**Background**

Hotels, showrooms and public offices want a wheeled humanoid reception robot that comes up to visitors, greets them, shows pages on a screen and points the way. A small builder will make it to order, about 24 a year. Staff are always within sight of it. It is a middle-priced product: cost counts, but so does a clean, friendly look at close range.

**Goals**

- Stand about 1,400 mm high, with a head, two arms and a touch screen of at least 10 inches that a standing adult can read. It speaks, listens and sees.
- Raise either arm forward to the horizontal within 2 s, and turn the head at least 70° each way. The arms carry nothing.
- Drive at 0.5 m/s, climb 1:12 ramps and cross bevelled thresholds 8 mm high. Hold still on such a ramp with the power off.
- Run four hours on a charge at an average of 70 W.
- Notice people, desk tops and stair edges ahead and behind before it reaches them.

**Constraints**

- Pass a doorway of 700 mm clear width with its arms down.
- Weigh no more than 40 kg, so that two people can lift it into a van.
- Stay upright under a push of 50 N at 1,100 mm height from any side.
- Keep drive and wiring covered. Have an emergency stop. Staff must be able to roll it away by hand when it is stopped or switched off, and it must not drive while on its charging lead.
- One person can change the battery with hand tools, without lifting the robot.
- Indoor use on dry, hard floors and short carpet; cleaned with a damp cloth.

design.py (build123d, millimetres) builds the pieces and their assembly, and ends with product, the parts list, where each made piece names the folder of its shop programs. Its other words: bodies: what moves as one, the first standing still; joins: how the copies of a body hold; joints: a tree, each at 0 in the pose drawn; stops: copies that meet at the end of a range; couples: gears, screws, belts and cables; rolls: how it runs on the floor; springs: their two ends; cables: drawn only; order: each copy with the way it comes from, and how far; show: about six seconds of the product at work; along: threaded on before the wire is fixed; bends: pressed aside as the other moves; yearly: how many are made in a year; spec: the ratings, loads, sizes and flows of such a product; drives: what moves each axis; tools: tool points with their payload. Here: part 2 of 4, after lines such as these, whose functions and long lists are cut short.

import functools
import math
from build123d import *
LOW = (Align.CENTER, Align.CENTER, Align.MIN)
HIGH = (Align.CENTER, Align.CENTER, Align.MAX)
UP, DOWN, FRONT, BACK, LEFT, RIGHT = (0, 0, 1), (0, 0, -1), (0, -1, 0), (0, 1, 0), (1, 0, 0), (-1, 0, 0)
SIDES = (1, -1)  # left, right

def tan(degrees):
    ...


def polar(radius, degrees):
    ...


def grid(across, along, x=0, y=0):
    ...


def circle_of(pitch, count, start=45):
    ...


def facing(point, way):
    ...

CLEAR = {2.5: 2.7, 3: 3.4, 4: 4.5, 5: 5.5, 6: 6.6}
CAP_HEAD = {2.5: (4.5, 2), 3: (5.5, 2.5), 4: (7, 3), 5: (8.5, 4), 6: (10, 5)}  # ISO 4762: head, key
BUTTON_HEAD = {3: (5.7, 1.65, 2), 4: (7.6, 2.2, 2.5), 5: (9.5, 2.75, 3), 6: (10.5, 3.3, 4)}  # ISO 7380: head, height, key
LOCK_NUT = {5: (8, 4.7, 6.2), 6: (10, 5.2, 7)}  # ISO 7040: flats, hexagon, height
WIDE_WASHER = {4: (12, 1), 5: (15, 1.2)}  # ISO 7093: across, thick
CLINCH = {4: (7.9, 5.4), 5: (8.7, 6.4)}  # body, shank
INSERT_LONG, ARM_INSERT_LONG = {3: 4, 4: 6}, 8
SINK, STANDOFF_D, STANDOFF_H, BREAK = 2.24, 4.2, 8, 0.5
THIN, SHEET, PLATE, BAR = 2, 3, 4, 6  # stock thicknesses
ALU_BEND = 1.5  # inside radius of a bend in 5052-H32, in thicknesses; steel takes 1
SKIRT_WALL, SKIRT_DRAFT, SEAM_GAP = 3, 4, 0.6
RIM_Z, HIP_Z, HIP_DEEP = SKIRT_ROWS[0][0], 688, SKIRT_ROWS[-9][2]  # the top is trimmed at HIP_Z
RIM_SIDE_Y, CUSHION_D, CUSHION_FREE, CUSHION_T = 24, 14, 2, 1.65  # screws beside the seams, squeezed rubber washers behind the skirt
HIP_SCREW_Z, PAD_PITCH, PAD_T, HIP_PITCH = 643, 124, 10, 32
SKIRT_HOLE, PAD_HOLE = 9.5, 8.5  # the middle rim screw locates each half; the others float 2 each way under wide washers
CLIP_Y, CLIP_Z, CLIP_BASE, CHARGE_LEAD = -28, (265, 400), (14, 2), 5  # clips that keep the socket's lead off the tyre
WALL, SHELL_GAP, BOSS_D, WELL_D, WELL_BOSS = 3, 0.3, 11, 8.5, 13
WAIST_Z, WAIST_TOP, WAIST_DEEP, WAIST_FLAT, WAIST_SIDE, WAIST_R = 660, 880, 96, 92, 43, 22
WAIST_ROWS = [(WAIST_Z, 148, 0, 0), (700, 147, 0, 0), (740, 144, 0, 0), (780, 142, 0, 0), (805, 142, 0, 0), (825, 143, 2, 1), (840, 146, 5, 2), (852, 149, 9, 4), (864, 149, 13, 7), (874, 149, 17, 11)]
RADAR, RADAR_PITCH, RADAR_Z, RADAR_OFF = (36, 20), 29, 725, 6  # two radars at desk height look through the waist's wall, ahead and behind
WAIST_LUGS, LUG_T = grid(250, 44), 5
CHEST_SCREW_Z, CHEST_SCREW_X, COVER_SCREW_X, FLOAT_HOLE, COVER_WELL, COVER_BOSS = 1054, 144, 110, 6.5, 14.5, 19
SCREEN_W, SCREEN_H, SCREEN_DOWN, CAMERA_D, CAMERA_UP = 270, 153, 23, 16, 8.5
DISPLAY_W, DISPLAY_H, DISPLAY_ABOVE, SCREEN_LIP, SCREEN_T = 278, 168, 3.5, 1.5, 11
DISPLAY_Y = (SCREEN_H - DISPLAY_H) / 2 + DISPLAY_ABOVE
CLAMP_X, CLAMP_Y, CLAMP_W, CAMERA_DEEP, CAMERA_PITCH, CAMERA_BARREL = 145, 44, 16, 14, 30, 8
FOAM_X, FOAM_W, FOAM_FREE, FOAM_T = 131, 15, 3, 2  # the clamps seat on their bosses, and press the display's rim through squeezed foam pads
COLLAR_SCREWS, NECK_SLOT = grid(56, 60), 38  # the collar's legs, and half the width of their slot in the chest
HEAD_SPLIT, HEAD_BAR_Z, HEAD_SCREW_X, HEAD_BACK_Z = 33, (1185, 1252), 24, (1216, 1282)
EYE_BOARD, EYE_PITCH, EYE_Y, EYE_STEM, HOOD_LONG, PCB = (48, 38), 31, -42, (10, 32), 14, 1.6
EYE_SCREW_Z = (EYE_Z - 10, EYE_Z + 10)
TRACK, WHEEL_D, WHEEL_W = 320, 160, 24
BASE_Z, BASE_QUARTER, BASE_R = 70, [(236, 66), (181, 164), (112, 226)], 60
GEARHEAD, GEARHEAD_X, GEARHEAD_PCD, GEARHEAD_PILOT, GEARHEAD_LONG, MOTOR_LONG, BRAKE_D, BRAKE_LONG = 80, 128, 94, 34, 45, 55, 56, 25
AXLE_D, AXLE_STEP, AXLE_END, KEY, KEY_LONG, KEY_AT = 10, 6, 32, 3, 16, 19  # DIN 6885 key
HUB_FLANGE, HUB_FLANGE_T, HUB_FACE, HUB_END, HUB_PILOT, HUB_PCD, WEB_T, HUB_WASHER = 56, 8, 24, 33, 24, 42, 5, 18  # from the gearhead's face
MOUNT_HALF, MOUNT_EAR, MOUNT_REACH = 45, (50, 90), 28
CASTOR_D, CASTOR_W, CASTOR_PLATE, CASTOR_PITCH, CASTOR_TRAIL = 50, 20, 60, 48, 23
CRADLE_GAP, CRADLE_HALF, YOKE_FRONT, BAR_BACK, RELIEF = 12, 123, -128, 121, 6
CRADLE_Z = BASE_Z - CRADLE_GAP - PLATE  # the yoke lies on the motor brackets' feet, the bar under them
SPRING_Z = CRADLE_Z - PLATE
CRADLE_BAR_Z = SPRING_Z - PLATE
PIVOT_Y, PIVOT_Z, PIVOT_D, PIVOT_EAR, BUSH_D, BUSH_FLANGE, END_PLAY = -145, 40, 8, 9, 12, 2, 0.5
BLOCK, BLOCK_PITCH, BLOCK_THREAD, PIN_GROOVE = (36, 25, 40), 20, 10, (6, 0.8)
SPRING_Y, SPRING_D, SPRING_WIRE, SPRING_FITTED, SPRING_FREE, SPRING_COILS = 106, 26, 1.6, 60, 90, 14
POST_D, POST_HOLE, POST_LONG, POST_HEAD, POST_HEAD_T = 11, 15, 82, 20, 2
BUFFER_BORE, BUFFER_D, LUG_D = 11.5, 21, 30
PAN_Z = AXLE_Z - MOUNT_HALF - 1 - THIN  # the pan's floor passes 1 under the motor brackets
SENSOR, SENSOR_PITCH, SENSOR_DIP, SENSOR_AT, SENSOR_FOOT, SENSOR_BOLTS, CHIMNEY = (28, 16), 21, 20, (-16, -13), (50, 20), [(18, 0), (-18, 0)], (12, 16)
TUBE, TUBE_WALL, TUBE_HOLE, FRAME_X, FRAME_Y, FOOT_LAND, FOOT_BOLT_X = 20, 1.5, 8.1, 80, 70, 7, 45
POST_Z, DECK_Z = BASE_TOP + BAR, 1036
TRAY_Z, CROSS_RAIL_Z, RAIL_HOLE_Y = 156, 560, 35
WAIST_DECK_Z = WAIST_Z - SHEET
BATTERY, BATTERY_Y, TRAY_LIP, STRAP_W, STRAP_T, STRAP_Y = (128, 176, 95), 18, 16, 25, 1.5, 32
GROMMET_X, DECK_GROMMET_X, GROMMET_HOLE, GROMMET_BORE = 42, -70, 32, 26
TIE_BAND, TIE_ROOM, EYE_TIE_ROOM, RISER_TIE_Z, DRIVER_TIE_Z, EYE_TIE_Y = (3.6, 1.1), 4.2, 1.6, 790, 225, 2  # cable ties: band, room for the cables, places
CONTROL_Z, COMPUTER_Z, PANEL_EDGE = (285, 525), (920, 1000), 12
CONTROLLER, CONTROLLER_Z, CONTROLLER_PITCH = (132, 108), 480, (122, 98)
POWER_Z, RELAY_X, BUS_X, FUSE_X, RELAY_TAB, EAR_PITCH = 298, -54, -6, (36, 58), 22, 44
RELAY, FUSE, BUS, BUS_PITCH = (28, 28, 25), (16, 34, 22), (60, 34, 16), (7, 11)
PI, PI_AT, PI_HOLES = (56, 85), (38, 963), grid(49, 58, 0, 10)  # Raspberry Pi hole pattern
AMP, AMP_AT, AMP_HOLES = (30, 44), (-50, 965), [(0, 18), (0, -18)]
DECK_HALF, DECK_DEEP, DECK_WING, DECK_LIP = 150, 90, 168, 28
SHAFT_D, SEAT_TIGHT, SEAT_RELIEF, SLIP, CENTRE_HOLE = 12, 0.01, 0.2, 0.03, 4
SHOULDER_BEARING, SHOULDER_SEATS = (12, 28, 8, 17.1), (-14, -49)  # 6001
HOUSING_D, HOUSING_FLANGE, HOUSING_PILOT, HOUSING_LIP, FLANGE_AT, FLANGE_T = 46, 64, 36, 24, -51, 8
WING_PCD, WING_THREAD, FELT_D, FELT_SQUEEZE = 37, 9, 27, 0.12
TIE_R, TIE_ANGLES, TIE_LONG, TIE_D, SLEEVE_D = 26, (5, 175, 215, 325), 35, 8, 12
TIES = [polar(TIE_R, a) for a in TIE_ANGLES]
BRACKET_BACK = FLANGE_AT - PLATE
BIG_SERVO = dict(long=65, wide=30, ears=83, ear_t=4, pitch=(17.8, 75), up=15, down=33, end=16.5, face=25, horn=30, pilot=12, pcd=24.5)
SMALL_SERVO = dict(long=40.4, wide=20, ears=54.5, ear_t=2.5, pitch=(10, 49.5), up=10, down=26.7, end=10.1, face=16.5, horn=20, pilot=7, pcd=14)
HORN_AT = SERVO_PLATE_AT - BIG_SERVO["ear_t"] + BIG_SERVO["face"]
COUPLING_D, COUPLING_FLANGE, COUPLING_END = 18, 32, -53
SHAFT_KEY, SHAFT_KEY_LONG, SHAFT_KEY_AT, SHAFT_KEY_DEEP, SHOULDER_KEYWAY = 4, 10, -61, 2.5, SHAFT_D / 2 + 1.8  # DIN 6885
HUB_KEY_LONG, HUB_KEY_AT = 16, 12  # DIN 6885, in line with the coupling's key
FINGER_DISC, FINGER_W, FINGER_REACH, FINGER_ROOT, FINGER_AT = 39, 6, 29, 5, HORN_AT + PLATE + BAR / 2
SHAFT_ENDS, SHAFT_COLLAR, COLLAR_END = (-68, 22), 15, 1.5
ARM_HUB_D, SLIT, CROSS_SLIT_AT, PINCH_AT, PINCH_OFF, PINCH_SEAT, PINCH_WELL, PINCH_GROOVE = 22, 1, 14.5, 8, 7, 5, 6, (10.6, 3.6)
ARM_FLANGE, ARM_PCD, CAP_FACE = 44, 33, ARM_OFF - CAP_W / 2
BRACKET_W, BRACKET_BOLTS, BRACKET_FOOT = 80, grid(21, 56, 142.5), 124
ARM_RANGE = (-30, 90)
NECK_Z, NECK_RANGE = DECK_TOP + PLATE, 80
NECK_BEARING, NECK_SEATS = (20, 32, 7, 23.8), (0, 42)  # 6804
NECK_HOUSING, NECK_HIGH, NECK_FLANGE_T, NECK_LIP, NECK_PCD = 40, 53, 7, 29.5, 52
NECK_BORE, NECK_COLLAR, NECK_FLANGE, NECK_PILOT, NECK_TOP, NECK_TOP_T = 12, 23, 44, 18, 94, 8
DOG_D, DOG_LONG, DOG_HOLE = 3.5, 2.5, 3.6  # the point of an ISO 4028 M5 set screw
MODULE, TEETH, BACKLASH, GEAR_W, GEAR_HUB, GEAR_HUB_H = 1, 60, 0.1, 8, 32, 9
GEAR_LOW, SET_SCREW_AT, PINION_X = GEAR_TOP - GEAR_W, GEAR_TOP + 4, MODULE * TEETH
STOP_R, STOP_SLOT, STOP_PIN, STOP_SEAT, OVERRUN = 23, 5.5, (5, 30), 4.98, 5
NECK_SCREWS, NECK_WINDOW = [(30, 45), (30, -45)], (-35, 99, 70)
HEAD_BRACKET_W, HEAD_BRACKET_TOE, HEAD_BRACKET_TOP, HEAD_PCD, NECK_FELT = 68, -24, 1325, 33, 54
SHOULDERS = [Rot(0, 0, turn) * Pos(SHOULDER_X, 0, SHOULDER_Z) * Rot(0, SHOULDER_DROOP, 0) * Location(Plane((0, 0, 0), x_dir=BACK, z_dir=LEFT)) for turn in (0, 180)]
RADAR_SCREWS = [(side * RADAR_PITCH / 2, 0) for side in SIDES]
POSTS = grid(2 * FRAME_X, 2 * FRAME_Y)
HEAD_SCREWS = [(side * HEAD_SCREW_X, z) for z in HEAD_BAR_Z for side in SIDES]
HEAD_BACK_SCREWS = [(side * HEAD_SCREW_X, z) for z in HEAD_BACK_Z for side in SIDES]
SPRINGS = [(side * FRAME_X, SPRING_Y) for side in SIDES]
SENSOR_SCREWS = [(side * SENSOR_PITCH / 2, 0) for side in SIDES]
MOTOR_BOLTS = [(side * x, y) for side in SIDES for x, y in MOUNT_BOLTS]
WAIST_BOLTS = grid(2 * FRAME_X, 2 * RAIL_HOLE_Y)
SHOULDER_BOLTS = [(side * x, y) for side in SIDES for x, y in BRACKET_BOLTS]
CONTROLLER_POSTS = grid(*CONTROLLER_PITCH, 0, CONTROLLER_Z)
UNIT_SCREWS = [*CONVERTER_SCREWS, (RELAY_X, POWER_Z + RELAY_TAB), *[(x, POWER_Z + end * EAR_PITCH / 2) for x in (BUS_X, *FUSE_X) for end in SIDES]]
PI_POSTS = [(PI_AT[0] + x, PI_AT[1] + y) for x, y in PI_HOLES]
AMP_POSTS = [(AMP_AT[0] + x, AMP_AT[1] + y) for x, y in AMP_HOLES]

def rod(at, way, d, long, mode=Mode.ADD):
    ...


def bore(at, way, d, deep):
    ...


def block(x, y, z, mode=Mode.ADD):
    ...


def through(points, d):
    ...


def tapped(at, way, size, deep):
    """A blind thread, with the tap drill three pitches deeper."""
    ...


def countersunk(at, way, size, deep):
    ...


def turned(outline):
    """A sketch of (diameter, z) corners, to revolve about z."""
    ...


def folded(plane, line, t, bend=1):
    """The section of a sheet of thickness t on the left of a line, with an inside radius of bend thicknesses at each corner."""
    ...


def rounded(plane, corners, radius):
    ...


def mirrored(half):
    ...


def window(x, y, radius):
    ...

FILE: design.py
WHEEL_HUB = [(AXLE_D + 2 * BREAK, AXLE_STEP), (HUB_PILOT - 2 * BREAK, AXLE_STEP), (HUB_PILOT, AXLE_STEP + BREAK), (HUB_PILOT, HUB_FACE - HUB_FLANGE_T), (HUB_FLANGE - 2 * BREAK, HUB_FACE - HUB_FLANGE_T), (HUB_FLANGE, HUB_FACE - HUB_FLANGE_T + BREAK),
             (HUB_FLANGE, HUB_FACE - BREAK), (HUB_FLANGE - 2 * BREAK, HUB_FACE), (HUB_PILOT - SLIP, HUB_FACE), (HUB_PILOT - SLIP, HUB_END - BREAK), (HUB_PILOT - SLIP - 2 * BREAK, HUB_END), (AXLE_D, HUB_END), (AXLE_D, AXLE_STEP + BREAK)]
KEYWAY_TO = AXLE_D / 2 + 1.4  # DIN 6885


def make_wheel_hub():
    with BuildPart() as hub:
        revolve(turned(WHEEL_HUB), Axis.Z)
        block((0, KEYWAY_TO), (-KEY / 2, KEY / 2), (0, HUB_END), Mode.SUBTRACT)
        through(circle_of(HUB_PCD, 4), 5)
    return hub.part


def make_hub_washer():
    return tube(CLEAR[4], HUB_WASHER, PLATE)


def make_cradle_yoke():
    """The cradle's front member, with its top on z = 0; two cheeks reach down and forward to the pivots."""
    pivot, near, far = PIVOT_Z - CRADLE_Z - PLATE, -MOUNT_EAR[0], -MOUNT_EAR[1]
    low, cheek = pivot - PIVOT_EAR, far - RELIEF
    with BuildPart() as yoke:
        extrude(folded(Plane.XZ, [(CRADLE_HALF, low), (CRADLE_HALF, 0), (-CRADLE_HALF, 0), (-CRADLE_HALF, low)], PLATE), amount=2 * PIVOT_Y, both=True)
        with BuildSketch(Plane.YZ):
            Polygon((cheek, 1), (YOKE_FRONT, 1), (YOKE_FRONT, pivot + PIVOT_EAR), (PIVOT_Y, pivot + PIVOT_EAR), (PIVOT_Y, low), (cheek - 6, low), (cheek, low + 6), align=None)
            with Locations((PIVOT_Y, pivot)):
                Circle(PIVOT_EAR)
                Circle(PIVOT_D / 2, mode=Mode.SUBTRACT)
        extrude(amount=CRADLE_HALF, both=True, mode=Mode.INTERSECT)
        root = CRADLE_HALF - 2 * PLATE - 3
        tongues = [(root, cheek - 9), (root, far), (CRADLE_HALF, far), (CRADLE_HALF, near), (FRAME_X, near), (FRAME_X - 20, far)]
        extrude(rounded(Plane.XY, mirrored(tongues), 3), amount=PLATE, dir=DOWN)
        through([(x, y) for x, y in MOTOR_BOLTS if y < 0], CLEAR[6])
    return yoke.part


def make_cradle_bar():
    """The cradle's rear member: springs stand on it, buffers above it check its rise, and its back edge is the last stop, under the base."""
    near, far = MOUNT_EAR
    with BuildPart() as bar:
        extrude(rounded(Plane.XY, mirrored([(FRAME_X - 20, far - 10), (FRAME_X, near), (CRADLE_HALF, near), (CRADLE_HALF, far + 10), (FRAME_X + 20, BAR_BACK)]), 4), amount=PLATE, dir=UP)
        through([(x, y) for x, y in MOTOR_BOLTS if y > 0], CLEAR[6])
        through(SPRINGS, POST_HOLE)
    return bar.part


def make_cradle_pan():
    """It hangs on the motor brackets' bolts and closes the cradle under the gear motors; its underside lies on z = 0."""
    wall, end, half = MOUNT_HALF + 1 + THIN, MOUNT_EAR[1], GEARHEAD_X + PLATE
    front, back = SPRING_Z - THIN - PAN_Z, CRADLE_BAR_Z - THIN - PAN_Z
    with BuildPart() as pan:
        extrude(folded(Plane.YZ, [(-end, front), (-wall, front), (-wall, 0), (wall, 0), (wall, back), (end, back)], THIN, ALU_BEND), amount=half, both=True)
        extrude(rounded(Plane.XY, mirrored([(half, -end), (half, end)]), 4), amount=40, both=True, mode=Mode.INTERSECT)
        through(MOTOR_BOLTS, CLEAR[6])
    return pan.part


def make_pivot_block():
    """Its origin is the middle of the pivot; it hangs under the base."""
    top = BASE_Z - PIVOT_Z
    with BuildPart() as pivot:
        with Locations((0, 0, top)):
            Box(*BLOCK, align=HIGH)
        bore((-BLOCK[0] / 2, 0, 0), LEFT, BUSH_D, BLOCK[0])
        for side in SIDES:
            tapped((side * BLOCK_PITCH / 2, 0, top), DOWN, 6, BLOCK_THREAD)
    return pivot.part


PIN_GRIP = (BLOCK[0] + 2 * BUSH_FLANGE + 3 * END_PLAY + PLATE) / 2
PIN_END = PIN_GRIP + 3


def pin_outline(d):
    end = PIVOT_D - 2 * BREAK
    return [(0, -PIN_END), (end, -PIN_END), (d, (d - end) / 2 - PIN_END), (d, PIN_END - (d - end) / 2), (end, PIN_END), (0, PIN_END)]


def make_pivot_pin():
    with BuildPart() as pin:
        revolve(turned(pin_outline(PIVOT_D - SLIP)), Axis.Z)
        for top in (-PIN_GRIP, PIN_GRIP + PIN_GROOVE[1]):
            groove(PIN_GROOVE, top, PIVOT_D)  # for DIN 6799 6
    return pin.part


SPRING_POST = [(CLEAR[6] + 2 * BREAK, 0), (POST_D - 2 * BREAK, 0), (POST_D, BREAK), (POST_D, POST_LONG), (POST_HEAD, POST_LONG), (POST_HEAD, POST_LONG + POST_HEAD_T - BREAK),
               (POST_HEAD - 2 * BREAK, POST_LONG + POST_HEAD_T), (CLEAR[6], POST_LONG + POST_HEAD_T), (CLEAR[6], BREAK)]


def make_spring_post():
    """It guides a buffer and the spring round it, and its head catches the cradle when the robot is lifted."""
    with BuildPart() as post:
        revolve(turned(SPRING_POST), Axis.Z)
    return post.part


@functools.cache
def tube(bore_d, outer, long):
    with BuildPart() as sleeve:
        with BuildSketch():
            Circle(outer / 2)
            Circle(bore_d / 2, mode=Mode.SUBTRACT)
        extrude(amount=long)
    return sleeve.part


def make_cradle_spring():
    return tube(SPRING_D - 2 * SPRING_WIRE, SPRING_D, SPRING_FITTED)


# ---- Frame
def square_tube(long, holes):
    """Along z from 0, with cross holes along y that take bolt sleeves, or vent it while it is welded."""
    with BuildPart() as length:
        with BuildSketch():
            RectangleRounded(TUBE, TUBE, 2)
            RectangleRounded(TUBE - 2 * TUBE_WALL, TUBE - 2 * TUBE_WALL, 2 - TUBE_WALL, mode=Mode.SUBTRACT)
        extrude(amount=long)
        for z in holes:
            bore((0, -TUBE / 2, z), BACK, TUBE_HOLE, TUBE)
    return length.part


POST_CUT = (DECK_Z - BAR - POST_Z, [z - POST_Z for z in CONTROL_Z + COMPUTER_Z])
SIDE_RAIL_CUT = (2 * FRAME_Y - TUBE, [FRAME_Y - TUBE / 2 + side * RAIL_HOLE_Y for side in SIDES])
CROSS_RAIL_CUT = (2 * FRAME_X - TUBE, [FRAME_X - TUBE / 2])


def make_post():
    return square_tube(*POST_CUT)


def make_side_rail():
    return square_tube(*SIDE_RAIL_CUT)


def make_cross_rail():
    return square_tube(*CROSS_RAIL_CUT)


def make_frame_foot():
    with BuildPart() as foot:
        with BuildSketch():
            RectangleRounded(2 * (FRAME_X + FOOT_LAND) + TUBE, TUBE + 2 * FOOT_LAND, 4)
        extrude(amount=BAR)
        through([(side * FOOT_BOLT_X, 0) for side in SIDES], 6)
    return foot.part


def make_spring_lug():
    """It stands out from a rear post; its origin lies on the spring's axis."""
    with BuildPart() as lug:
        with BuildSketch():
            Circle(LUG_D / 2)
            Rectangle(TUBE, SPRING_Y - FRAME_Y - TUBE / 2, align=(Align.CENTER, Align.MAX))
        extrude(amount=BAR)
        through([(0, 0)], 6)
    return lug.part


def make_post_cap():
    with BuildPart() as cap:
        with BuildSketch():
            RectangleRounded(TUBE, TUBE, 2)
        extrude(amount=BAR)
        through([(0, 0)], 6)
    return cap.part


def make_battery_tray():
    front, back = (BATTERY_Y + side * (BATTERY[1] / 2 + 2 * THIN + 0.5) for side in (-1, 1))
    narrow, wide, between = FRAME_X - TUBE / 2 - 6, FRAME_X + 5, FRAME_Y - TUBE / 2 - 6
    with BuildPart() as tray:
        extrude(folded(Plane.YZ, [(front, TRAY_LIP), (front, 0), (back, 0), (back, TRAY_LIP)], THIN), amount=wide, both=True)
        extrude(rounded(Plane.XY, mirrored([(narrow, front - 9), (narrow, -between), (wide, -between), (wide, between), (narrow, between), (narrow, back + 9)]), 2), amount=TRAY_LIP, dir=UP, mode=Mode.INTERSECT)
        for x, y in grid(BATTERY[0] + 3, 2 * STRAP_Y):
            window((x - 1.5, x + 1.5), (y - STRAP_W / 2 - 2, y + STRAP_W / 2 + 2), 1)
    return tray.part


def panel(bolt_z):
    """A plate behind z = 0 that spans the front posts; y is the height above the floor."""
    with BuildPart() as plate:
        extrude(rounded(Plane.XY, mirrored([(FRAME_X + TUBE / 2, bolt_z[0] - PANEL_EDGE - 6 * (bolt_z == CONTROL_Z)), (FRAME_X + TUBE / 2, bolt_z[1] + PANEL_EDGE)]), 8), amount=THIN, dir=DOWN)
        through([(side * FRAME_X, z) for side in SIDES for z in bolt_z], CLEAR[5])
    return plate.part


def make_control_panel():
    with BuildPart() as plate:
        add(panel(CONTROL_Z))
        through(CONTROLLER_POSTS, STANDOFF_D)
        through(UNIT_SCREWS, CLINCH[4][1])
    return plate.part


def make_computer_panel():
    with BuildPart() as plate:
        add(panel(COMPUTER_Z))
        through(PI_POSTS + AMP_POSTS, STANDOFF_D)
    return plate.part


WAIST_LIP_Y = (-HIP_DEEP + SKIRT_WALL + PAD_T, HIP_DEEP - SKIRT_WALL - CUSHION_T)


def make_waist_deck():
    (front, back), drop, half = WAIST_LIP_Y, HIP_SCREW_Z - WAIST_DECK_Z, WAIST_ROWS[0][1] + 2
    front_lip, back_lip = PAD_PITCH / 2 + 10, HIP_PITCH / 2 + 12
    outline = [(front_lip, front - 9), (front_lip, -WAIST_DEEP + 6), (WAIST_FLAT + 10, -WAIST_DEEP + 6), (half, -WAIST_SIDE), (half, WAIST_SIDE), (WAIST_FLAT + 4, WAIST_DEEP), (back_lip, WAIST_DEEP), (back_lip, back + 9)]
    with BuildPart() as deck:
        extrude(folded(Plane.YZ, [(back, drop - 10), (back, SHEET), (front, SHEET), (front, drop - 10)], SHEET, ALU_BEND), amount=half, both=True)
        extrude(rounded(Plane.XY, mirrored(outline), 2), amount=40, both=True, mode=Mode.INTERSECT)
        for x, y in POSTS:
            window((x - TUBE / 2 - 1, x + TUBE / 2 + 1), (y - TUBE / 2 - 1, y + TUBE / 2 + 1), 2)
        through(WAIST_BOLTS, CLEAR[5])
        through(WAIST_LUGS, CLINCH[4][1])
        through([(side * GROMMET_X, 0) for side in SIDES], GROMMET_HOLE)
        for side in SIDES:
            bore((side * PAD_PITCH / 2, front, drop), BACK, PAD_HOLE, SHEET)
            bore((side * HIP_PITCH / 2, back, drop), FRONT, CLINCH[5][1], SHEET)
    return deck.part


def make_shoulder_deck():
    wing, cover = BRACKET_W / 2, COVER_SCREW_X + 14
    outline = [(DECK_HALF, -DECK_DEEP - 9), (DECK_HALF, -wing), (DECK_WING, -wing), (DECK_WING, wing), (DECK_HALF - 10, wing), (cover, wing + 20), (cover, DECK_DEEP + 9)]
    with BuildPart() as deck:
        extrude(folded(Plane.YZ, [(-DECK_DEEP, DECK_LIP), (-DECK_DEEP, 0), (DECK_DEEP, 0), (DECK_DEEP, DECK_LIP)], PLATE, ALU_BEND), amount=DECK_WING, both=True)
        extrude(rounded(Plane.XY, mirrored(outline), 3), amount=DECK_LIP, dir=UP, mode=Mode.INTERSECT)
        window(NECK_WINDOW[:2], (-NECK_WINDOW[2] / 2, NECK_WINDOW[2] / 2), 12)
        through([(DECK_GROMMET_X, 0)], GROMMET_HOLE)
        through(POSTS, CLEAR[6])
        through(SHOULDER_BOLTS, CLEAR[5])
        through(NECK_SCREWS, CLINCH[5][1])
        for side in SIDES:
            bore((side * CHEST_SCREW_X, -DECK_DEEP, CHEST_SCREW_Z - DECK_Z), BACK, FLOAT_HOLE, PLATE)
            bore((side * COVER_SCREW_X, DECK_DEEP, CHEST_SCREW_Z - DECK_Z), FRONT, CLINCH[4][1], PLATE)
    return deck.part


def make_screen_clamp():
    with BuildPart() as clamp:
        with BuildSketch():
            RectangleRounded(2 * CLAMP_X + 11, CLAMP_W, 4)
        extrude(amount=THIN)
        through([(side * CLAMP_X, 0) for side in SIDES], CLEAR[3])
    return clamp.part


# ---- Shoulder
def make_shoulder_bracket():
    """Its origin lies on the deck's underside, in the middle of the robot."""
    face = Plane(Pos(0, 0, -DECK_Z) * SHOULDERS[0] * Pos(0, 0, FLANGE_AT))
    corner, toe = face.origin + face.y_dir * (-face.origin.Z / face.y_dir.Z), face.origin - face.y_dir * (HOUSING_FLANGE / 2 + 1)
    with BuildPart() as bracket:
        extrude(folded(Plane.XZ, [(toe.X, toe.Z), (corner.X, 0), (BRACKET_FOOT, 0)], PLATE), amount=BRACKET_W / 2, both=True)
        bore(face.origin, -face.z_dir, HOUSING_PILOT + 0.3, PLATE)
        for x, y in TIES:
            bore(face.from_local_coords((x, y, 0)), -face.z_dir, CLEAR[4], PLATE)
        for x, y in BRACKET_BOLTS:
            bore((x, y, 0), DOWN, 5, PLATE)
    return bracket.part


SHOULDER_LIP_AT = SHOULDER_SEATS[0] + SHOULDER_BEARING[2]
SHOULDER_HOUSING = [(HOUSING_LIP, -WALL), (HOUSING_D - 2 * BREAK, -WALL), (HOUSING_D, -WALL - BREAK), (HOUSING_D, FLANGE_AT + FLANGE_T), (HOUSING_FLANGE - 2 * BREAK, FLANGE_AT + FLANGE_T), (HOUSING_FLANGE, FLANGE_AT + FLANGE_T - BREAK),
                    (HOUSING_FLANGE, FLANGE_AT + BREAK), (HOUSING_FLANGE - 2 * BREAK, FLANGE_AT), (HOUSING_PILOT, FLANGE_AT), (HOUSING_PILOT, BRACKET_BACK + BREAK), (HOUSING_PILOT - 2 * BREAK, BRACKET_BACK),
                    (SHOULDER_BEARING[1] + 2 * BREAK, BRACKET_BACK), (SHOULDER_BEARING[1], BRACKET_BACK + BREAK), (SHOULDER_BEARING[1], SHOULDER_LIP_AT), (HOUSING_LIP, SHOULDER_LIP_AT)]
BORE_GROOVE, SHAFT_GROOVE, NECK_GROOVE = (29.4, 1.3), (11.5, 1.1), (19, 1.3)  # DIN 472 28, DIN 471 12 and 20: diameter, width


def groove(size, top, outside=None):
    """A circlip groove below z = top: in a bore, or in a shaft that is outside across."""
    with Locations((0, 0, top - size[1])):
        add(tube(size[0], outside + 1, size[1]), mode=Mode.SUBTRACT) if outside else Cylinder(size[0] / 2, size[1], align=LOW, mode=Mode.SUBTRACT)


def make_shoulder_housing():
    with BuildPart() as housing:
        revolve(turned(SHOULDER_HOUSING), Axis.Z)
        groove(BORE_GROOVE, SHOULDER_SEATS[1])
        through(TIES, 4)
        for x, y in circle_of(WING_PCD, 3, 90):
            tapped((x, y, -WALL), DOWN, 3, WING_THREAD)
    return housing.part


SPACER_LONG, SPACER_BORE, SPACER_D = SHOULDER_SEATS[0] - SHOULDER_SEATS[1] - SHOULDER_BEARING[2], SHAFT_D + 0.2, 17
SHOULDER_SPACER = [(SPACER_BORE + 2 * BREAK, 0), (SPACER_D - 0.6, 0), (SPACER_D, 0.3), (SPACER_D, SPACER_LONG - 0.3), (SPACER_D - 0.6, SPACER_LONG),
                   (SPACER_BORE + 2 * BREAK, SPACER_LONG), (SPACER_BORE, SPACER_LONG - BREAK), (SPACER_BORE, BREAK)]


def make_shoulder_spacer():
    """It rides on the shaft between the inner rings; the housing's lip and circlip hold the outer rings."""
    with BuildPart() as spacer:
        revolve(turned(SHOULDER_SPACER), Axis.Z)
    return spacer.part


def seat_relief(bearing, seats):
    """The corners of the undercut between two bearing seats of a shaft, from the bottom up."""
    seat, low, high = bearing[0] + SEAT_TIGHT, min(seats) + bearing[2] + 1, max(seats) - 1
    return [(seat, low), (bearing[0] - SEAT_RELIEF, low + 1), (bearing[0] - SEAT_RELIEF, high - 1), (seat, high)]


def relieve(corners):
    revolve(turned([*corners, (corners[-1][0] + 1, corners[-1][1]), (corners[0][0] + 1, corners[0][1])]), Axis.Z, mode=Mode.SUBTRACT)


SHOULDER_SHAFT = [(0, SHAFT_ENDS[0]), (SHAFT_D - SLIP - 2 * BREAK, SHAFT_ENDS[0]), (SHAFT_D - SLIP, SHAFT_ENDS[0] + BREAK), (SHAFT_D - SLIP, SHOULDER_SEATS[1] - 1), (SHAFT_D + SEAT_TIGHT, SHOULDER_SEATS[1] - 0.2),
                  (SHAFT_D + SEAT_TIGHT, SHOULDER_LIP_AT), (SHAFT_COLLAR, SHOULDER_LIP_AT), (SHAFT_COLLAR, COLLAR_END), (SHAFT_D - SLIP, COLLAR_END), (SHAFT_D - SLIP, SHAFT_ENDS[1] - BREAK), (SHAFT_D - SLIP - 2 * BREAK, SHAFT_ENDS[1]), (0, SHAFT_ENDS[1])]
SHAFT_KEY_SEAT, HUB_KEY_SEAT = (Plane((SHAFT_D / 2 - SHAFT_KEY_DEEP, 0, z), x_dir=UP, z_dir=LEFT) for z in (SHAFT_KEY_AT, HUB_KEY_AT))


def make_shoulder_shaft():
    with BuildPart() as shaft:
        revolve(turned(SHOULDER_SHAFT), Axis.Z)
        relieve(seat_relief(SHOULDER_BEARING, SHOULDER_SEATS))
        groove(SHAFT_GROOVE, SHOULDER_SEATS[1], SHAFT_D)
        groove(PINCH_GROOVE, PINCH_AT + PINCH_GROOVE[1] / 2, SHAFT_D)
        with Locations((0, 0, SHAFT_ENDS[0])):
            Cone(CENTRE_HOLE / 2, 0, CENTRE_HOLE / 2, align=LOW, mode=Mode.SUBTRACT)
        for seat, long in ((SHAFT_KEY_SEAT, SHAFT_KEY_LONG), (HUB_KEY_SEAT, HUB_KEY_LONG)):
            with BuildSketch(seat):
                SlotOverall(long, SHAFT_KEY)
            extrude(amount=SHAFT_KEY, mode=Mode.SUBTRACT)
    return shaft.part


def flanged_hub(boss, flange, face, end):
    """A hub on the shoulder shaft, with its flange's face at z = face and its boss reaching to z = end."""
    way = math.copysign(1, end - face)
    return [(SHAFT_D, face), (flange - 2 * BREAK, face), (flange, face + way * BREAK), (flange, face + way * PLATE), (boss, face + way * PLATE), (boss, end - way * BREAK), (boss - 2 * BREAK, end), (SHAFT_D + 2 * BREAK, end), (SHAFT_D, end - way * BREAK)]


COUPLING = flanged_hub(COUPLING_D, COUPLING_FLANGE, HORN_AT, COUPLING_END)
ARM_HUB = flanged_hub(ARM_HUB_D, ARM_FLANGE, CAP_FACE + PLATE, COLLAR_END)


def make_coupling():
    """It slides on its key. Its bore takes the horn's pilot, and so centres the servo before the tie screws are tightened."""
    with BuildPart() as coupling:
        revolve(turned(COUPLING), Axis.Z)
        through(circle_of(BIG_SERVO["pcd"], 4), CLEAR[3])
        block((0, SHOULDER_KEYWAY), (-SHAFT_KEY / 2, SHAFT_KEY / 2), (HORN_AT, COUPLING_END), Mode.SUBTRACT)
    return coupling.part

def make_arm_hub():
    """It is keyed to the shaft, so the stop finger and the servo's sensor always turn with the arm.
    The slit clamp takes up the play, and its screw lies in the shaft's groove and keeps the arm on."""
    with BuildPart() as hub:
        revolve(turned(ARM_HUB), Axis.Z)
        for x, y in circle_of(ARM_PCD, 4):
            countersunk((x, y, CAP_FACE), UP, 4, PLATE)
        block((0, SHOULDER_KEYWAY), (-SHAFT_KEY / 2, SHAFT_KEY / 2), (COLLAR_END, CAP_FACE + PLATE), Mode.SUBTRACT)
        block((-ARM_FLANGE, 0), (-SLIT / 2, SLIT / 2), (COLLAR_END, CAP_FACE + PLATE), Mode.SUBTRACT)
        block((-ARM_HUB_D, 0), (-ARM_HUB_D, ARM_HUB_D), (CROSS_SLIT_AT, CROSS_SLIT_AT + SLIT), Mode.SUBTRACT)
        bore((-PINCH_OFF, PINCH_SEAT, PINCH_AT), BACK, PINCH_WELL, ARM_HUB_D)
        bore((-PINCH_OFF, 0, PINCH_AT), BACK, CLEAR[3], ARM_HUB_D)
        bore((-PINCH_OFF, 0, PINCH_AT), FRONT, 3, ARM_HUB_D)
    return hub.part


def make_stop_finger():
    """It stands upright when the arm is in the middle of its range; turned over, it serves the other side."""
    with BuildPart() as finger:
        with BuildSketch() as flat:
            Circle(FINGER_DISC / 2)
            Rectangle(FINGER_W, FINGER_REACH, rotation=sum(ARM_RANGE) / 2, align=(Align.CENTER, Align.MIN))
            fillet([corner for corner in flat.vertices() if corner.Y > 1 and math.hypot(corner.X, corner.Y) < TIE_R], FINGER_ROOT)
            Circle(COUPLING_D / 2 + 0.15, mode=Mode.SUBTRACT)
        extrude(amount=BAR / 2, both=True)
        through(circle_of(BIG_SERVO["pcd"], 4), CLEAR[3])
    return finger.part


def servo_holes(servo):
    return grid(*servo["pitch"], 0, servo["end"] - servo["long"] / 2)


def make_servo_plate():
    servo = BIG_SERVO
    low = servo["end"] - (servo["long"] + servo["ears"]) / 2 - 3
    with BuildPart() as plate:
        extrude(rounded(Plane.XY, mirrored([(servo["wide"] / 2 + 6, low), (TIE_R + 7, -18), (TIE_R + 7, 12), (servo["wide"] / 2, 28)]), 4), amount=PLATE, dir=UP)
        window((-servo["wide"] / 2 - 0.4, servo["wide"] / 2 + 0.4), (servo["end"] - servo["long"] - 0.4, servo["end"] + 0.4), 1)
        through(TIES, CLEAR[4])
        through(servo_holes(servo), 4)
    return plate.part


def felt_ring(shaft, outer, t):
    """A dust wiper, cut tighter than its shaft."""
    return tube(round(outer - (outer - shaft) / (1 - FELT_SQUEEZE), 1), outer, t)


def make_shoulder_felt():
    return felt_ring(SHAFT_COLLAR, FELT_D, WALL)


# ---- Neck
NECK_SERVO = Pos(PINION_X, 0, SMALL_SERVO["ear_t"]) * Rot(0, 0, 90) * Rot(0, 180, 0)
NECK_SERVO_SCREWS = [tuple((NECK_SERVO * Pos(x, y)).position)[:2] for x, y in servo_holes(SMALL_SERVO)]


def make_neck_plate():
    """Its top lies at z = 0; it keeps the lower bearing in the housing."""
    servo = SMALL_SERVO
    with BuildPart() as plate:
        extrude(rounded(Plane.XY, [(NECK_WINDOW[0] - 7, -54), (NECK_WINDOW[1] - 35, -54), (NECK_WINDOW[1] + 12, -30), (NECK_WINDOW[1] + 12, 30), (NECK_WINDOW[1] - 35, 54), (NECK_WINDOW[0] - 7, 54)], 8), amount=PLATE, dir=DOWN)
        window((PINION_X - servo["end"] - 0.4, PINION_X - servo["end"] + servo["long"] + 0.4), (-servo["wide"] / 2 - 0.4, servo["wide"] / 2 + 0.4), 1)
        through([(0, 0)], NECK_LIP)
        through(circle_of(NECK_PCD, 4), CLEAR[4])
        through([(-STOP_R, 0)], STOP_PIN[0])
        through(NECK_SCREWS, CLEAR[5])
        through(NECK_SERVO_SCREWS + COLLAR_SCREWS, 4)
    return plate.part


NECK_LIP_AT = NECK_SEATS[1] + NECK_BEARING[2]
NECK_HOUSING_OUTLINE = [(NECK_BEARING[1] + 2 * BREAK, 0), (HOUSING_FLANGE - 2 * BREAK, 0), (HOUSING_FLANGE, BREAK), (HOUSING_FLANGE, NECK_FLANGE_T - BREAK), (HOUSING_FLANGE - 2 * BREAK, NECK_FLANGE_T), (NECK_HOUSING, NECK_FLANGE_T),
                        (NECK_HOUSING, NECK_HIGH - BREAK), (NECK_HOUSING - 2 * BREAK, NECK_HIGH), (NECK_LIP, NECK_HIGH), (NECK_LIP, NECK_LIP_AT), (NECK_BEARING[1], NECK_LIP_AT), (NECK_BEARING[1], BREAK)]


def make_neck_housing():
    with BuildPart() as housing:
        revolve(turned(NECK_HOUSING_OUTLINE), Axis.Z)
        through(circle_of(NECK_PCD, 4), 4)
        through([(-STOP_R, 0)], STOP_SEAT)
    return housing.part


NECK_D = NECK_BEARING[0]
NECK_SPACER_LONG, NECK_SPACER_END, NECK_SPACER_BELLY = NECK_SEATS[1] - NECK_SEATS[0] - NECK_BEARING[2], 23.6, NECK_BEARING[1] - 0.6
NECK_SPACER = [(NECK_D + 0.2, 0), (NECK_SPACER_END, 0), (NECK_SPACER_END, 2), (NECK_SPACER_BELLY - 2 * BREAK, 2), (NECK_SPACER_BELLY, 2 + BREAK), (NECK_SPACER_BELLY, NECK_SPACER_LONG - 2 - BREAK),
               (NECK_SPACER_BELLY - 2 * BREAK, NECK_SPACER_LONG - 2), (NECK_SPACER_END, NECK_SPACER_LONG - 2), (NECK_SPACER_END, NECK_SPACER_LONG), (NECK_D + 0.2 + 2 * BREAK, NECK_SPACER_LONG), (NECK_D + 0.2, NECK_SPACER_LONG - BREAK)]


def make_neck_spacer():
    """It stands between the inner rings and takes the force as the shaft is pressed in; until then its belly centres it in the housing."""
    with BuildPart() as spacer:
        revolve(turned(NECK_SPACER), Axis.Z)
    return spacer.part


NECK_SHAFT = [(NECK_BORE + 2 * BREAK, GEAR_LOW), (NECK_D - SLIP - 2 * BREAK, GEAR_LOW), (NECK_D - SLIP, GEAR_LOW + BREAK), (NECK_D - SLIP, -1.2), (NECK_D + SEAT_TIGHT, -0.2), (NECK_D + SEAT_TIGHT, NECK_LIP_AT), (NECK_COLLAR, NECK_LIP_AT),
              (NECK_COLLAR, NECK_TOP - NECK_TOP_T), (NECK_FLANGE, NECK_TOP - NECK_TOP_T), (NECK_FLANGE, NECK_TOP - BREAK), (NECK_FLANGE - 2 * BREAK, NECK_TOP), (NECK_PILOT, NECK_TOP), (NECK_PILOT, NECK_TOP + SHEET - BREAK),
              (NECK_PILOT - 2 * BREAK, NECK_TOP + SHEET), (NECK_BORE + 2 * BREAK, NECK_TOP + SHEET), (NECK_BORE, NECK_TOP + SHEET - BREAK), (NECK_BORE, GEAR_LOW + BREAK)]


def make_neck_shaft():
    with BuildPart() as shaft:
        revolve(turned(NECK_SHAFT), Axis.Z)
        relieve(seat_relief(NECK_BEARING, NECK_SEATS))
        groove(NECK_GROOVE, 0, NECK_D)
        bore((0, 0, SET_SCREW_AT), LEFT, DOG_HOLE, NECK_D)
        through(circle_of(HEAD_PCD, 4), 4)
    return shaft.part


TIP_D = MODULE * (TEETH + 2)
PINION_BLANK = [(SMALL_SERVO["pilot"], 0), (TIP_D, 0), (TIP_D, GEAR_W), (SMALL_SERVO["pilot"], GEAR_W)]
GEAR_BLANK = [(NECK_D, 0), (TIP_D, 0), (TIP_D, GEAR_W), (GEAR_HUB, GEAR_W), (GEAR_HUB, GEAR_W + GEAR_HUB_H - BREAK), (GEAR_HUB - 2 * BREAK, GEAR_W + GEAR_HUB_H),
              (NECK_D + 2 * BREAK, GEAR_W + GEAR_HUB_H), (NECK_D, GEAR_W + GEAR_HUB_H - BREAK)]


def tooth_gaps():
    """The gaps between involute teeth of 20 degrees; a tooth lies on +x."""
    pitch, involute = MODULE * TEETH / 2, lambda a: math.degrees(math.tan(a) - a)
    base = pitch * math.cos(math.radians(20))
    half = math.degrees((math.pi * MODULE / 2 + BACKLASH) / 2 / pitch) - involute(math.radians(20))
    flank = [(r, half + involute(math.acos(base / r))) for r in (pitch - 1.25 * MODULE, pitch, pitch + 1.2 * MODULE)]
    with BuildSketch() as gap:
        with BuildLine():
            flanks = [ThreePointArc([polar(r, side * a) for r, a in flank]) for side in SIDES]
            for end in (0, 1):
                Line(flanks[0] @ end, flanks[1] @ end)
        make_face()
    with BuildSketch() as gaps:
        with PolarLocations(0, TEETH, 180 / TEETH):
            add(gap.sketch)
    return gaps.sketch


def make_neck_gear():
    """Its toothed face lies on z = 0; the arc slot and the pin in it stop the head."""
    swing = NECK_RANGE + OVERRUN
    with BuildPart() as gear:
        revolve(turned(GEAR_BLANK), Axis.Z)
        extrude(tooth_gaps(), amount=GEAR_W, dir=UP, mode=Mode.SUBTRACT)
        with BuildSketch():
            with BuildLine(mode=Mode.PRIVATE):
                path = CenterArc((0, 0), STOP_R, 180 - swing, 2 * swing)
            SlotArc(path, STOP_SLOT)
        extrude(amount=GEAR_W, mode=Mode.SUBTRACT)
        bore((0, 0, SET_SCREW_AT - GEAR_LOW), LEFT, 5, GEAR_HUB / 2)
    return gear.part


def make_neck_pinion():
    with BuildPart() as pinion:
        revolve(turned(PINION_BLANK), Axis.Z)
        extrude(tooth_gaps(), amount=GEAR_W, dir=UP, mode=Mode.SUBTRACT)
        through(circle_of(SMALL_SERVO["pcd"], 4), CLEAR[3])
    return pinion.part


def make_head_bracket():
    """Its origin lies on the neck shaft's flange."""
    floor = NECK_Z + NECK_TOP
    with BuildPart() as bracket:
        extrude(folded(Plane.YZ, [(HEAD_BRACKET_TOE, 0), (HEAD_SPLIT, 0), (HEAD_SPLIT, HEAD_BRACKET_TOP - floor)], SHEET, ALU_BEND), amount=HEAD_BRACKET_W / 2, both=True)
        through([(0, 0)], NECK_PILOT + 0.3)
        through(circle_of(HEAD_PCD, 4), CLEAR[4])
        for holes, d in ((HEAD_SCREWS + [(0, z) for z in EYE_SCREW_Z], CLEAR[4]), (HEAD_BACK_SCREWS, CLINCH[4][1])):
            for x, z in holes:
                bore((x, HEAD_SPLIT, z - floor), FRONT, d, SHEET)
    return bracket.part


def make_neck_felt():
    return felt_ring(NECK_FLANGE, NECK_FELT, SHEET)


# ---- Circuit boards
def bare_board(size, holes, d):
    with BuildPart() as board:
        with BuildSketch():
            Rectangle(*size)
        extrude(amount=PCB)
        through(holes, d)
    return board.part


def make_controller():
    return bare_board(CONTROLLER, grid(*CONTROLLER_PITCH), 3.2)


def make_eye_board():
    return bare_board(EYE_BOARD, [(0, side * EYE_PITCH / 2) for side in SIDES], 2.7)


# ---- Standard parts: a screw's origin is the face that bears on the work, its shank points to -z
def screw_body(size, long, head, key=0, top=0, socket=0):
    tip = min(0.12 * size, 0.6)
    with BuildPart() as screw:
        revolve(turned([(0, -long), (size - 2 * tip, -long), (size, tip - long), *head]), Axis.Z)
        with BuildSketch(Plane.XY.offset(top)):
            if key:
                RegularPolygon(key / 2, 6, major_radius=False)
            else:
                Rectangle(size, size / 4)
                Rectangle(size / 4, size)
        extrude(amount=-socket, mode=Mode.SUBTRACT)
    return screw.part


@functools.cache
def cap_screw(size, long):
    d, key = CAP_HEAD[size]
    return screw_body(size, long, [(size, 0), (d, 0), (d, 0.9 * size), (d - 0.18 * size, size), (0, size)], key, size, 0.55 * size)


@functools.cache
def button_screw(size, long):
    d, high, key = BUTTON_HEAD[size]
    return screw_body(size, long, [(size, 0), (d, 0), (d, 0.15 * high), (0.9 * d, 0.42 * high), (0.7 * d, 0.76 * high), (0.42 * d, high), (0, high)], key, high, 0.6 * high)


@functools.cache
def washer_screw(size, long):
    """ISO 7380, with a captive wide washer that bears on z = 0."""
    across, t = WIDE_WASHER[size]
    with BuildPart() as screw:
        add(Pos(0, 0, t) * button_screw(size, long))
        rod((0, 0, 0), UP, across, t)
    return screw.part


@functools.cache
def sunk_screw(size, long):
    return screw_body(size, long, [(size, (1 - SINK) * size / 2), (SINK * size, 0), (0, 0)], BUTTON_HEAD[size][2], 0, 0.44 * size)


@functools.cache
def tapping_screw(size, long):
    with BuildPart() as screw:
        add(screw_body(size, long, [(size, 0), (1.9 * size, 0), (1.9 * size, 0.48 * size), (1.25 * size, 0.83 * size), (0, 0.83 * size)], 0, 0.83 * size, 0.45 * size))
        revolve(turned([(0.2 * size, -long), (size + 1, -long), (size + 1, 0.8 * size - long), (size, 0.8 * size - long)]), Axis.Z, mode=Mode.SUBTRACT)
    return screw.part


def dog_screw(long):
    """ISO 4028 M5; its shoulder lies on z = 0."""
    with BuildPart() as screw:
        add(Pos(0, 0, long - DOG_LONG) * screw_body(5, long - DOG_LONG, [(5, 0), (0, 0)], 2.5, 0, 3))
        rod((0, 0, 0), DOWN, DOG_D, DOG_LONG)
    return screw.part


def dowel_pin(d, long):
    """ISO 8734, with its lead at z = 0."""
    with BuildPart() as pin:
        revolve(turned([(0, 0), (d - 1.6 * tan(15), 0), (d, 0.8), (d, long), (0, long)]), Axis.Z)
        fillet(pin.edges().filter_by(GeomType.CIRCLE).sort_by(Axis.Z)[-1], 0.08 * d)
    return pin.part


@functools.cache
def lock_nut(size):
    flats, hexagon, high = LOCK_NUT[size]
    with BuildPart() as nut:
        with BuildSketch():
            RegularPolygon(flats / 2, 6, major_radius=False)
        extrude(amount=hexagon)
        with Locations((0, 0, hexagon)):
            Cone(0.47 * flats, 0.4 * flats, high - hexagon, align=LOW)
        through([(0, 0)], size)
    return nut.part


@functools.cache
def sleeve(*outline):
    with BuildPart() as ring:
        revolve(turned(outline), Axis.Z)
    return ring.part


def clinch_nut(size):
    body, shank = CLINCH[size]
    return sleeve((size, -0.9), (shank, -0.9), (shank, 0), (body, 0), (body, 2), (size, 2))


def insert(size, long=0):
    long = long or INSERT_LONG[size]
    return sleeve((size, 0), (size + 1, 0), (size + 1, -long), (size, -long))


def raceway(bearing, play):
    """The track of the balls in the inner ring, from the bottom up."""
    _, _, wide, land = bearing
    return [(land + play, 0.3 * wide + play), (land - 1.6 + play, 0.4 * wide + play), (land - 1.6 + play, 0.6 * wide - play), (land + play, 0.7 * wide - play)]


def inner_ring(bearing):
    bore_d, _, wide, outer = bearing
    return sleeve((bore_d + 0.6, 0), (outer, 0), *raceway(bearing, 0), (outer, wide), (bore_d + 0.6, wide), (bore_d, wide - 0.3), (bore_d, 0.3))


def outer_ring(bearing):
    """With its balls and seals, which stand back from the faces."""
    _, outer, wide, inner = bearing
    race = outer - (inner - bearing[0])
    return sleeve((inner + 0.1, 0.3), (race, 0.3), (race, 0), (outer - 0.6, 0), (outer, 0.3), (outer, wide - 0.3), (outer - 0.6, wide), (race, wide), (race, wide - 0.3), (inner + 0.1, wide - 0.3),
                  *raceway(bearing, 0.1)[::-1])


@functools.cache
def shaft_circlip(seat, t, band, lug, hole, wide, gap):
    """DIN 471, sprung into a groove of diameter seat."""
    inner, across = seat / 2, (gap + wide) / 2
    with BuildPart() as ring:
        with BuildSketch() as flat:
            with Locations((0, 0.2 * band)):
                Circle(inner + 0.8 * band)
            with Locations(*[(side * across, -0.6 * inner) for side in SIDES]):
                Rectangle(wide, inner + lug, align=(Align.CENTER, Align.MAX))
            Circle(inner + lug, mode=Mode.INTERSECT)
            Circle(inner, mode=Mode.SUBTRACT)
            Rectangle(gap, inner + 2 * lug, align=(Align.CENTER, Align.MAX), mode=Mode.SUBTRACT)
            fillet(flat.vertices(), 0.15 * band)
            with Locations(*[(side * across, -math.sqrt((inner + lug - hole) ** 2 - across**2)) for side in SIDES]):
                Circle(hole / 2, mode=Mode.SUBTRACT)
        extrude(amount=t)
    return ring.part


@functools.cache
def bore_circlip(seat, t, band, lug, hole, gap):
    """DIN 472, sprung into a groove of diameter seat."""
    outer, across = seat / 2, gap / 2 + hole
    turn = math.asin(across / (outer - lug + hole))
    with BuildPart() as ring:
        with BuildSketch() as flat:
            Circle(outer + band)
            with Locations((0, -0.2 * band)):
                Circle(outer - 0.8 * band, mode=Mode.SUBTRACT)
            with Locations(Rot(0, 0, math.degrees(turn)) * Pos(-gap / 4, -outer)):
                Rectangle(2 * hole + gap / 2, 2 * lug)
            mirror(about=Plane.YZ)
            Circle(outer, mode=Mode.INTERSECT)
            Rectangle(gap, seat, align=(Align.CENTER, Align.MAX), mode=Mode.SUBTRACT)
            fillet(flat.vertices(), 0.2 * band)
            with Locations(*[(side * across, -across / math.tan(turn)) for side in SIDES]):
                Circle(hole / 2, mode=Mode.SUBTRACT)
        extrude(amount=t)
    return ring.part


def e_clip():
    with BuildPart() as clip:
        add(tube(6, 12, 0.7))
        block((0, 7), (-2.6, 2.6), (0, 1), Mode.SUBTRACT)
    return clip.part


def shaft_key(wide, long):
    """DIN 6885 A, lying along x on z = 0."""
    with BuildPart() as key:
        with BuildSketch():
            SlotOverall(long, wide)
        extrude(amount=wide)
        chamfer(key.faces().filter_by(Axis.Z).edges(), 0.2)
    return key.part


KEY_SEAT = Plane((AXLE_D / 2 - 1.8, 0, KEY_AT), x_dir=UP, z_dir=LEFT)


def gear_motor():
    with BuildPart() as motor:
        with BuildSketch():
            RectangleRounded(GEARHEAD, GEARHEAD, 6)
        extrude(amount=-GEARHEAD_LONG - 9)
        rod((0, 0, -GEARHEAD_LONG), DOWN, GEARHEAD - 2, MOTOR_LONG)
        fillet(motor.edges().group_by(Axis.Z)[0], 5)
        rod((0, 0, -GEARHEAD_LONG - MOTOR_LONG), DOWN, BRAKE_D, BRAKE_LONG)
        rod((0, 0, 0), UP, GEARHEAD_PILOT, 3)
        bore((0, 0, 3), DOWN, 14.1, 23)
        for x, y in circle_of(GEARHEAD_PCD, 4):
            bore((x, y, 0), DOWN, 5, 14)
    return motor.part


def motor_shaft():
    with BuildPart() as shaft:
        revolve(turned([(0, -19.9), (14, -19.9), (14, AXLE_STEP), (AXLE_D - 0.02, AXLE_STEP), (AXLE_D - 0.02, AXLE_END - BREAK), (AXLE_D - 1, AXLE_END), (4, AXLE_END), (4, AXLE_END - 11), (0, AXLE_END - 11)]), Axis.Z)
        with BuildSketch(KEY_SEAT):
            SlotOverall(KEY_LONG, KEY)
        extrude(amount=KEY, mode=Mode.SUBTRACT)
    return shaft.part


WHEEL_FROM = TRACK / 2 - GEARHEAD_X - WHEEL_W / 2
RIM_D = WHEEL_D - 22


def wheel_centre():
    with BuildPart() as centre:
        revolve(turned([(HUB_PILOT, HUB_FACE), (RIM_D - 8, HUB_FACE), (RIM_D - 8, WHEEL_FROM), (RIM_D, WHEEL_FROM), (RIM_D, WHEEL_FROM + WHEEL_W), (RIM_D - 8, WHEEL_FROM + WHEEL_W), (RIM_D - 10, HUB_FACE + WEB_T), (HUB_PILOT, HUB_FACE + WEB_T)]), Axis.Z)
        through(circle_of(HUB_PCD, 4), CLEAR[5])
        through(circle_of(92, 6), 26)
    return centre.part


def tyre():
    with BuildPart() as rubber:
        with Locations((0, 0, WHEEL_FROM)):
            Cylinder(WHEEL_D / 2, WHEEL_W, align=LOW)
        fillet(rubber.edges().filter_by(GeomType.CIRCLE), 7)
        through([(0, 0)], RIM_D)
    return rubber.part


CASTOR_AXLE, CASTOR_CROWN, CASTOR_HUB = (-CASTOR_TRAIL, 0, CASTOR_D / 2 - BASE_Z), -10, 25


def castor_plate():
    with BuildPart() as plate:
        with BuildSketch():
            RectangleRounded(CASTOR_PLATE, CASTOR_PLATE, 5)
        extrude(amount=-THIN)
        through(grid(CASTOR_PITCH, CASTOR_PITCH), 6.2)
        revolve(turned([(0, -THIN), (29, -THIN), (37, -5.9), (8, -5.9), (8, -12.1), (12, -12.1), (8, -14), (0, -14)]), Axis.Z)  # upper race and king pin
    return plate.part


def castor_fork():
    with BuildPart() as fork:
        with BuildSketch(Plane.XZ):
            Polygon((20, CASTOR_CROWN), (-20, CASTOR_CROWN), (-CASTOR_TRAIL - 7.7, CASTOR_AXLE[2] + 2), (-CASTOR_TRAIL + 5, CASTOR_AXLE[2] - 6), (20, CASTOR_CROWN - 8), align=None)
            with Locations((CASTOR_AXLE[0], CASTOR_AXLE[2])):
                Circle(8)
        extrude(amount=CASTOR_HUB / 2 + THIN, both=True)
        block((-40, 40), (-CASTOR_HUB / 2, CASTOR_HUB / 2), (-BASE_Z, CASTOR_CROWN - THIN), Mode.SUBTRACT)
        with Locations((0, 0, CASTOR_CROWN)):
            Cone(20, 18.4, 4, align=LOW)
        through([(0, 0)], 8.2)
        for side in SIDES:
            rod(CASTOR_AXLE, (0, side, 0), 6, CASTOR_HUB / 2 + THIN)
            with BuildSketch(Plane(Vector(CASTOR_AXLE) + Vector(0, side * (CASTOR_HUB / 2 + THIN), 0), z_dir=(0, side, 0))):
                RegularPolygon(4.8, 6, major_radius=False)
            extrude(amount=4)
    return fork.part


def castor_wheel():
    with BuildPart() as wheel:
        with Locations(facing(CASTOR_AXLE, BACK)):
            Cylinder(CASTOR_D / 2, CASTOR_W)
            fillet(wheel.edges().filter_by(GeomType.CIRCLE), 3)
            Cylinder(7.5, CASTOR_HUB - 0.4)
            Cylinder(3.1, CASTOR_HUB, mode=Mode.SUBTRACT)
    return wheel.part


def servo_case(servo):
    """The ears stand on z = 0 and the output on the z axis; the long end lies toward -y."""
    middle = servo["end"] - servo["long"] / 2
    with BuildPart() as case:
        for long, low, high in ((servo["long"], -servo["down"], servo["up"]), (servo["ears"], 0, servo["ear_t"])):
            with BuildSketch(Plane.XY.offset(low)):
                with Locations((0, middle)):
                    RectangleRounded(servo["wide"], long, 1.5)
            extrude(amount=high - low)
        rod((0, 0, servo["up"]), UP, 0.62 * servo["wide"], 1.6)
        bore((0, 0, servo["up"] - 6), UP, 0.28 * servo["wide"] + 0.1, 8)
        through(servo_holes(servo), 4.4)
    return case.part


def servo_output(servo):
    """The splined output with its round metal horn."""
    spline, under = 0.28 * servo["wide"], servo["face"] - servo["ear_t"] - 0.5
    with BuildPart() as output:
        revolve(turned([(0, servo["up"] - 5.9), (spline, servo["up"] - 5.9), (spline, servo["up"] + 1.8), (spline + 3, servo["up"] + 1.8), (spline + 3, under), (servo["horn"], under), (servo["horn"], servo["face"]),
                        (servo["pilot"] - 0.05, servo["face"]), (servo["pilot"] - 0.05, servo["face"] + 1.5), (0, servo["face"] + 1.5)]), Axis.Z)
        through(circle_of(servo["pcd"], 4), 3)
    return output.part


def cased_unit(size, holes, ears, d=CLEAR[4], fins=0):
    """A closed case standing on z = 0, on a foot plate of size ears with screw holes."""
    with BuildPart() as unit:
        with BuildSketch():
            RectangleRounded(size[0], size[1], 2)
        extrude(amount=size[2])
        with BuildSketch():
            with Locations((0, sum(y for _, y in holes) / len(holes) / 2)):
                RectangleRounded(*ears, 2)
        extrude(amount=THIN)
        if fins:
            with Locations((0, 0, size[2])):
                with GridLocations(size[0] / (fins + 1), 0, fins, 1):
                    Box(2, size[1] / 2, 6, mode=Mode.SUBTRACT)
        through(holes, d)
    return unit.part


BUS_WAYS, POWER_EARS = 8, [(0, end * EAR_PITCH / 2) for end in SIDES]


def distribution_block():
    """Three bus bars, each with a row of screw clamps."""
    with BuildPart() as bus:
        add(cased_unit(BUS, POWER_EARS, (14, EAR_PITCH + 9)))
        with Locations((0, 0, BUS[2])):
            with GridLocations(*BUS_PITCH, BUS_WAYS, 3):
                Cylinder(2.6, 1.5, align=LOW)
    return bus.part


def battery():
    with BuildPart() as pack:
        Box(*BATTERY, align=LOW)
        fillet(pack.edges().filter_by(Axis.Z), 6)
        for x in (-40, 10):
            rod((x, -BATTERY_Y, BATTERY[2]), UP, 12, 4)
    return pack.part


def battery_strap():
    high = BATTERY[2] + THIN
    with BuildPart() as strap:
        with BuildSketch(Plane.XZ):
            with Locations((0, high / 2)):
                RectangleRounded(BATTERY[0] + 2 * STRAP_T, high + 2 * STRAP_T, STRAP_T)
                Rectangle(BATTERY[0], high, mode=Mode.SUBTRACT)
        extrude(amount=STRAP_W / 2, both=True)
    return strap.part


@functools.cache
def grommet(t):
    lip = GROMMET_HOLE + 3
    return sleeve((GROMMET_BORE, -1.5), (lip, -1.5), (lip, 0), (GROMMET_HOLE, 0), (GROMMET_HOLE, t), (lip + 2, t), (lip + 2, t + 1.5), (GROMMET_BORE, t + 1.5))


@functools.cache
def cable_tie(wide, deep, room):
    """Drawn tight round a bar of wide x deep on the z axis, and round the cables that lie in room on its +y face."""
    band, t = TIE_BAND
    with BuildPart() as tie:
        with BuildSketch():
            with Locations((0, room / 2)):
                RectangleRounded(wide + 2 * t, deep + room + 2 * t, 2 + t)
                RectangleRounded(wide, deep + room, 2, mode=Mode.SUBTRACT)
        extrude(amount=band / 2, both=True)
        block((wide / 2, wide / 2 + 3), (-2.5, 2.5), (-2.5, 2.5))
    return tie.part


def computer():
    with BuildPart() as pi:
        with BuildSketch():
            RectangleRounded(*PI, 3)
        extrude(amount=PCB)
        through(PI_HOLES, CLEAR[2.5])
        for x, long, high in ((-18, 17, 16), (0, 17, 16), (18, 21, 13.5)):  # USB and network sockets
            block((x - 7.5, x + 7.5), (-PI[1] / 2 - 2, -PI[1] / 2 - 2 + long), (PCB, high))
        block((22, 27), (-15, 35), (PCB, 10))  # pin header
        block((-9, 9), (3, 21), (PCB, 11))  # processor with heat sink
        for y in (3, 17, 31):  # video and supply sockets
            block((-29, -21.5), (y - 4, y + 4), (PCB, 5))
    return pi.part


def floor_sensor():
    with BuildPart() as sensor:
        add(bare_board(SENSOR, SENSOR_SCREWS, 2.4))
        block((-6, 6), (-5, 5), (PCB, 6))  # window
        block((-5, 5), (-2.5, 2.5), (-5, 0))  # socket
    return sensor.part


RADAR_SOCKET = 7


def radar():
    """Its antenna looks toward -z."""
    with BuildPart() as module:
        add(bare_board(RADAR, RADAR_SCREWS, 2.4))
        block((-3, 3), (-3, 3), (-1, 0))  # chip with antenna
        block((-5, 5), (-2.5, 2.5), (PCB, RADAR_SOCKET))
    return module.part


def lead_clip():
    """Its base sticks on z = 0; the lead runs along y."""
    base, t = CLIP_BASE
    with BuildPart() as clip:
        Box(base, base, t, align=LOW)
        rod((0, -4, t + CHARGE_LEAD / 2), BACK, CHARGE_LEAD + 3, 8)
        bore((0, -4, t + CHARGE_LEAD / 2 + 0.1), BACK, CHARGE_LEAD, 8)
        block((-1.5, 1.5), (-4, 4), (t + CHARGE_LEAD / 2, t + 2 * CHARGE_LEAD), Mode.SUBTRACT)
    return clip.part


def amplifier():
    with BuildPart() as amp:
        add(bare_board(AMP, AMP_HOLES, CLEAR[2.5]))
        block((-5, 5), (-8, 8), (PCB, 9))
        for side in SIDES:
            block((side * 7, side * 14), (-13, 13), (PCB, 10))
    return amp.part


SCREEN_BOX = 19


def touch_screen():
    with BuildPart() as screen:
        with Locations((0, DISPLAY_Y, -SCREEN_LIP)):
            Box(DISPLAY_W, DISPLAY_H, SCREEN_T - SCREEN_LIP, align=HIGH)
        block((-60, 60), (-28, 28), (-SCREEN_BOX, -SCREEN_T))  # its driver
    return screen.part


def foam_pad():
    with BuildPart() as pad:
        with BuildSketch():
            Rectangle(FOAM_W, FOAM_W)
        extrude(amount=FOAM_FREE)
    return pad.part


def camera():
    """Its front ring lies in the window's lip; barrel and board are narrow, and pass above the display."""
    ring = SHELL_GAP - SCREEN_LIP
    with BuildPart() as module:
        revolve(turned([(0, 0), (6, -0.3), (8, 0.5), (CAMERA_D - 1, 0.5), (CAMERA_D, 0), (CAMERA_D, ring), (CAMERA_BARREL, ring), (CAMERA_BARREL, -CAMERA_DEEP), (0, -CAMERA_DEEP)]), Axis.Z)
        block((-CAMERA_PITCH / 2 - 4, CAMERA_PITCH / 2 + 4), (-CAMERA_BARREL / 2 - 0.2, CAMERA_BARREL / 2 + 0.2), (-CAMERA_DEEP - PCB, -CAMERA_DEEP))
        through([(side * CAMERA_PITCH / 2, 0) for side in SIDES], 2.4)
    return module.part


SPEAKER_DEEP = 35
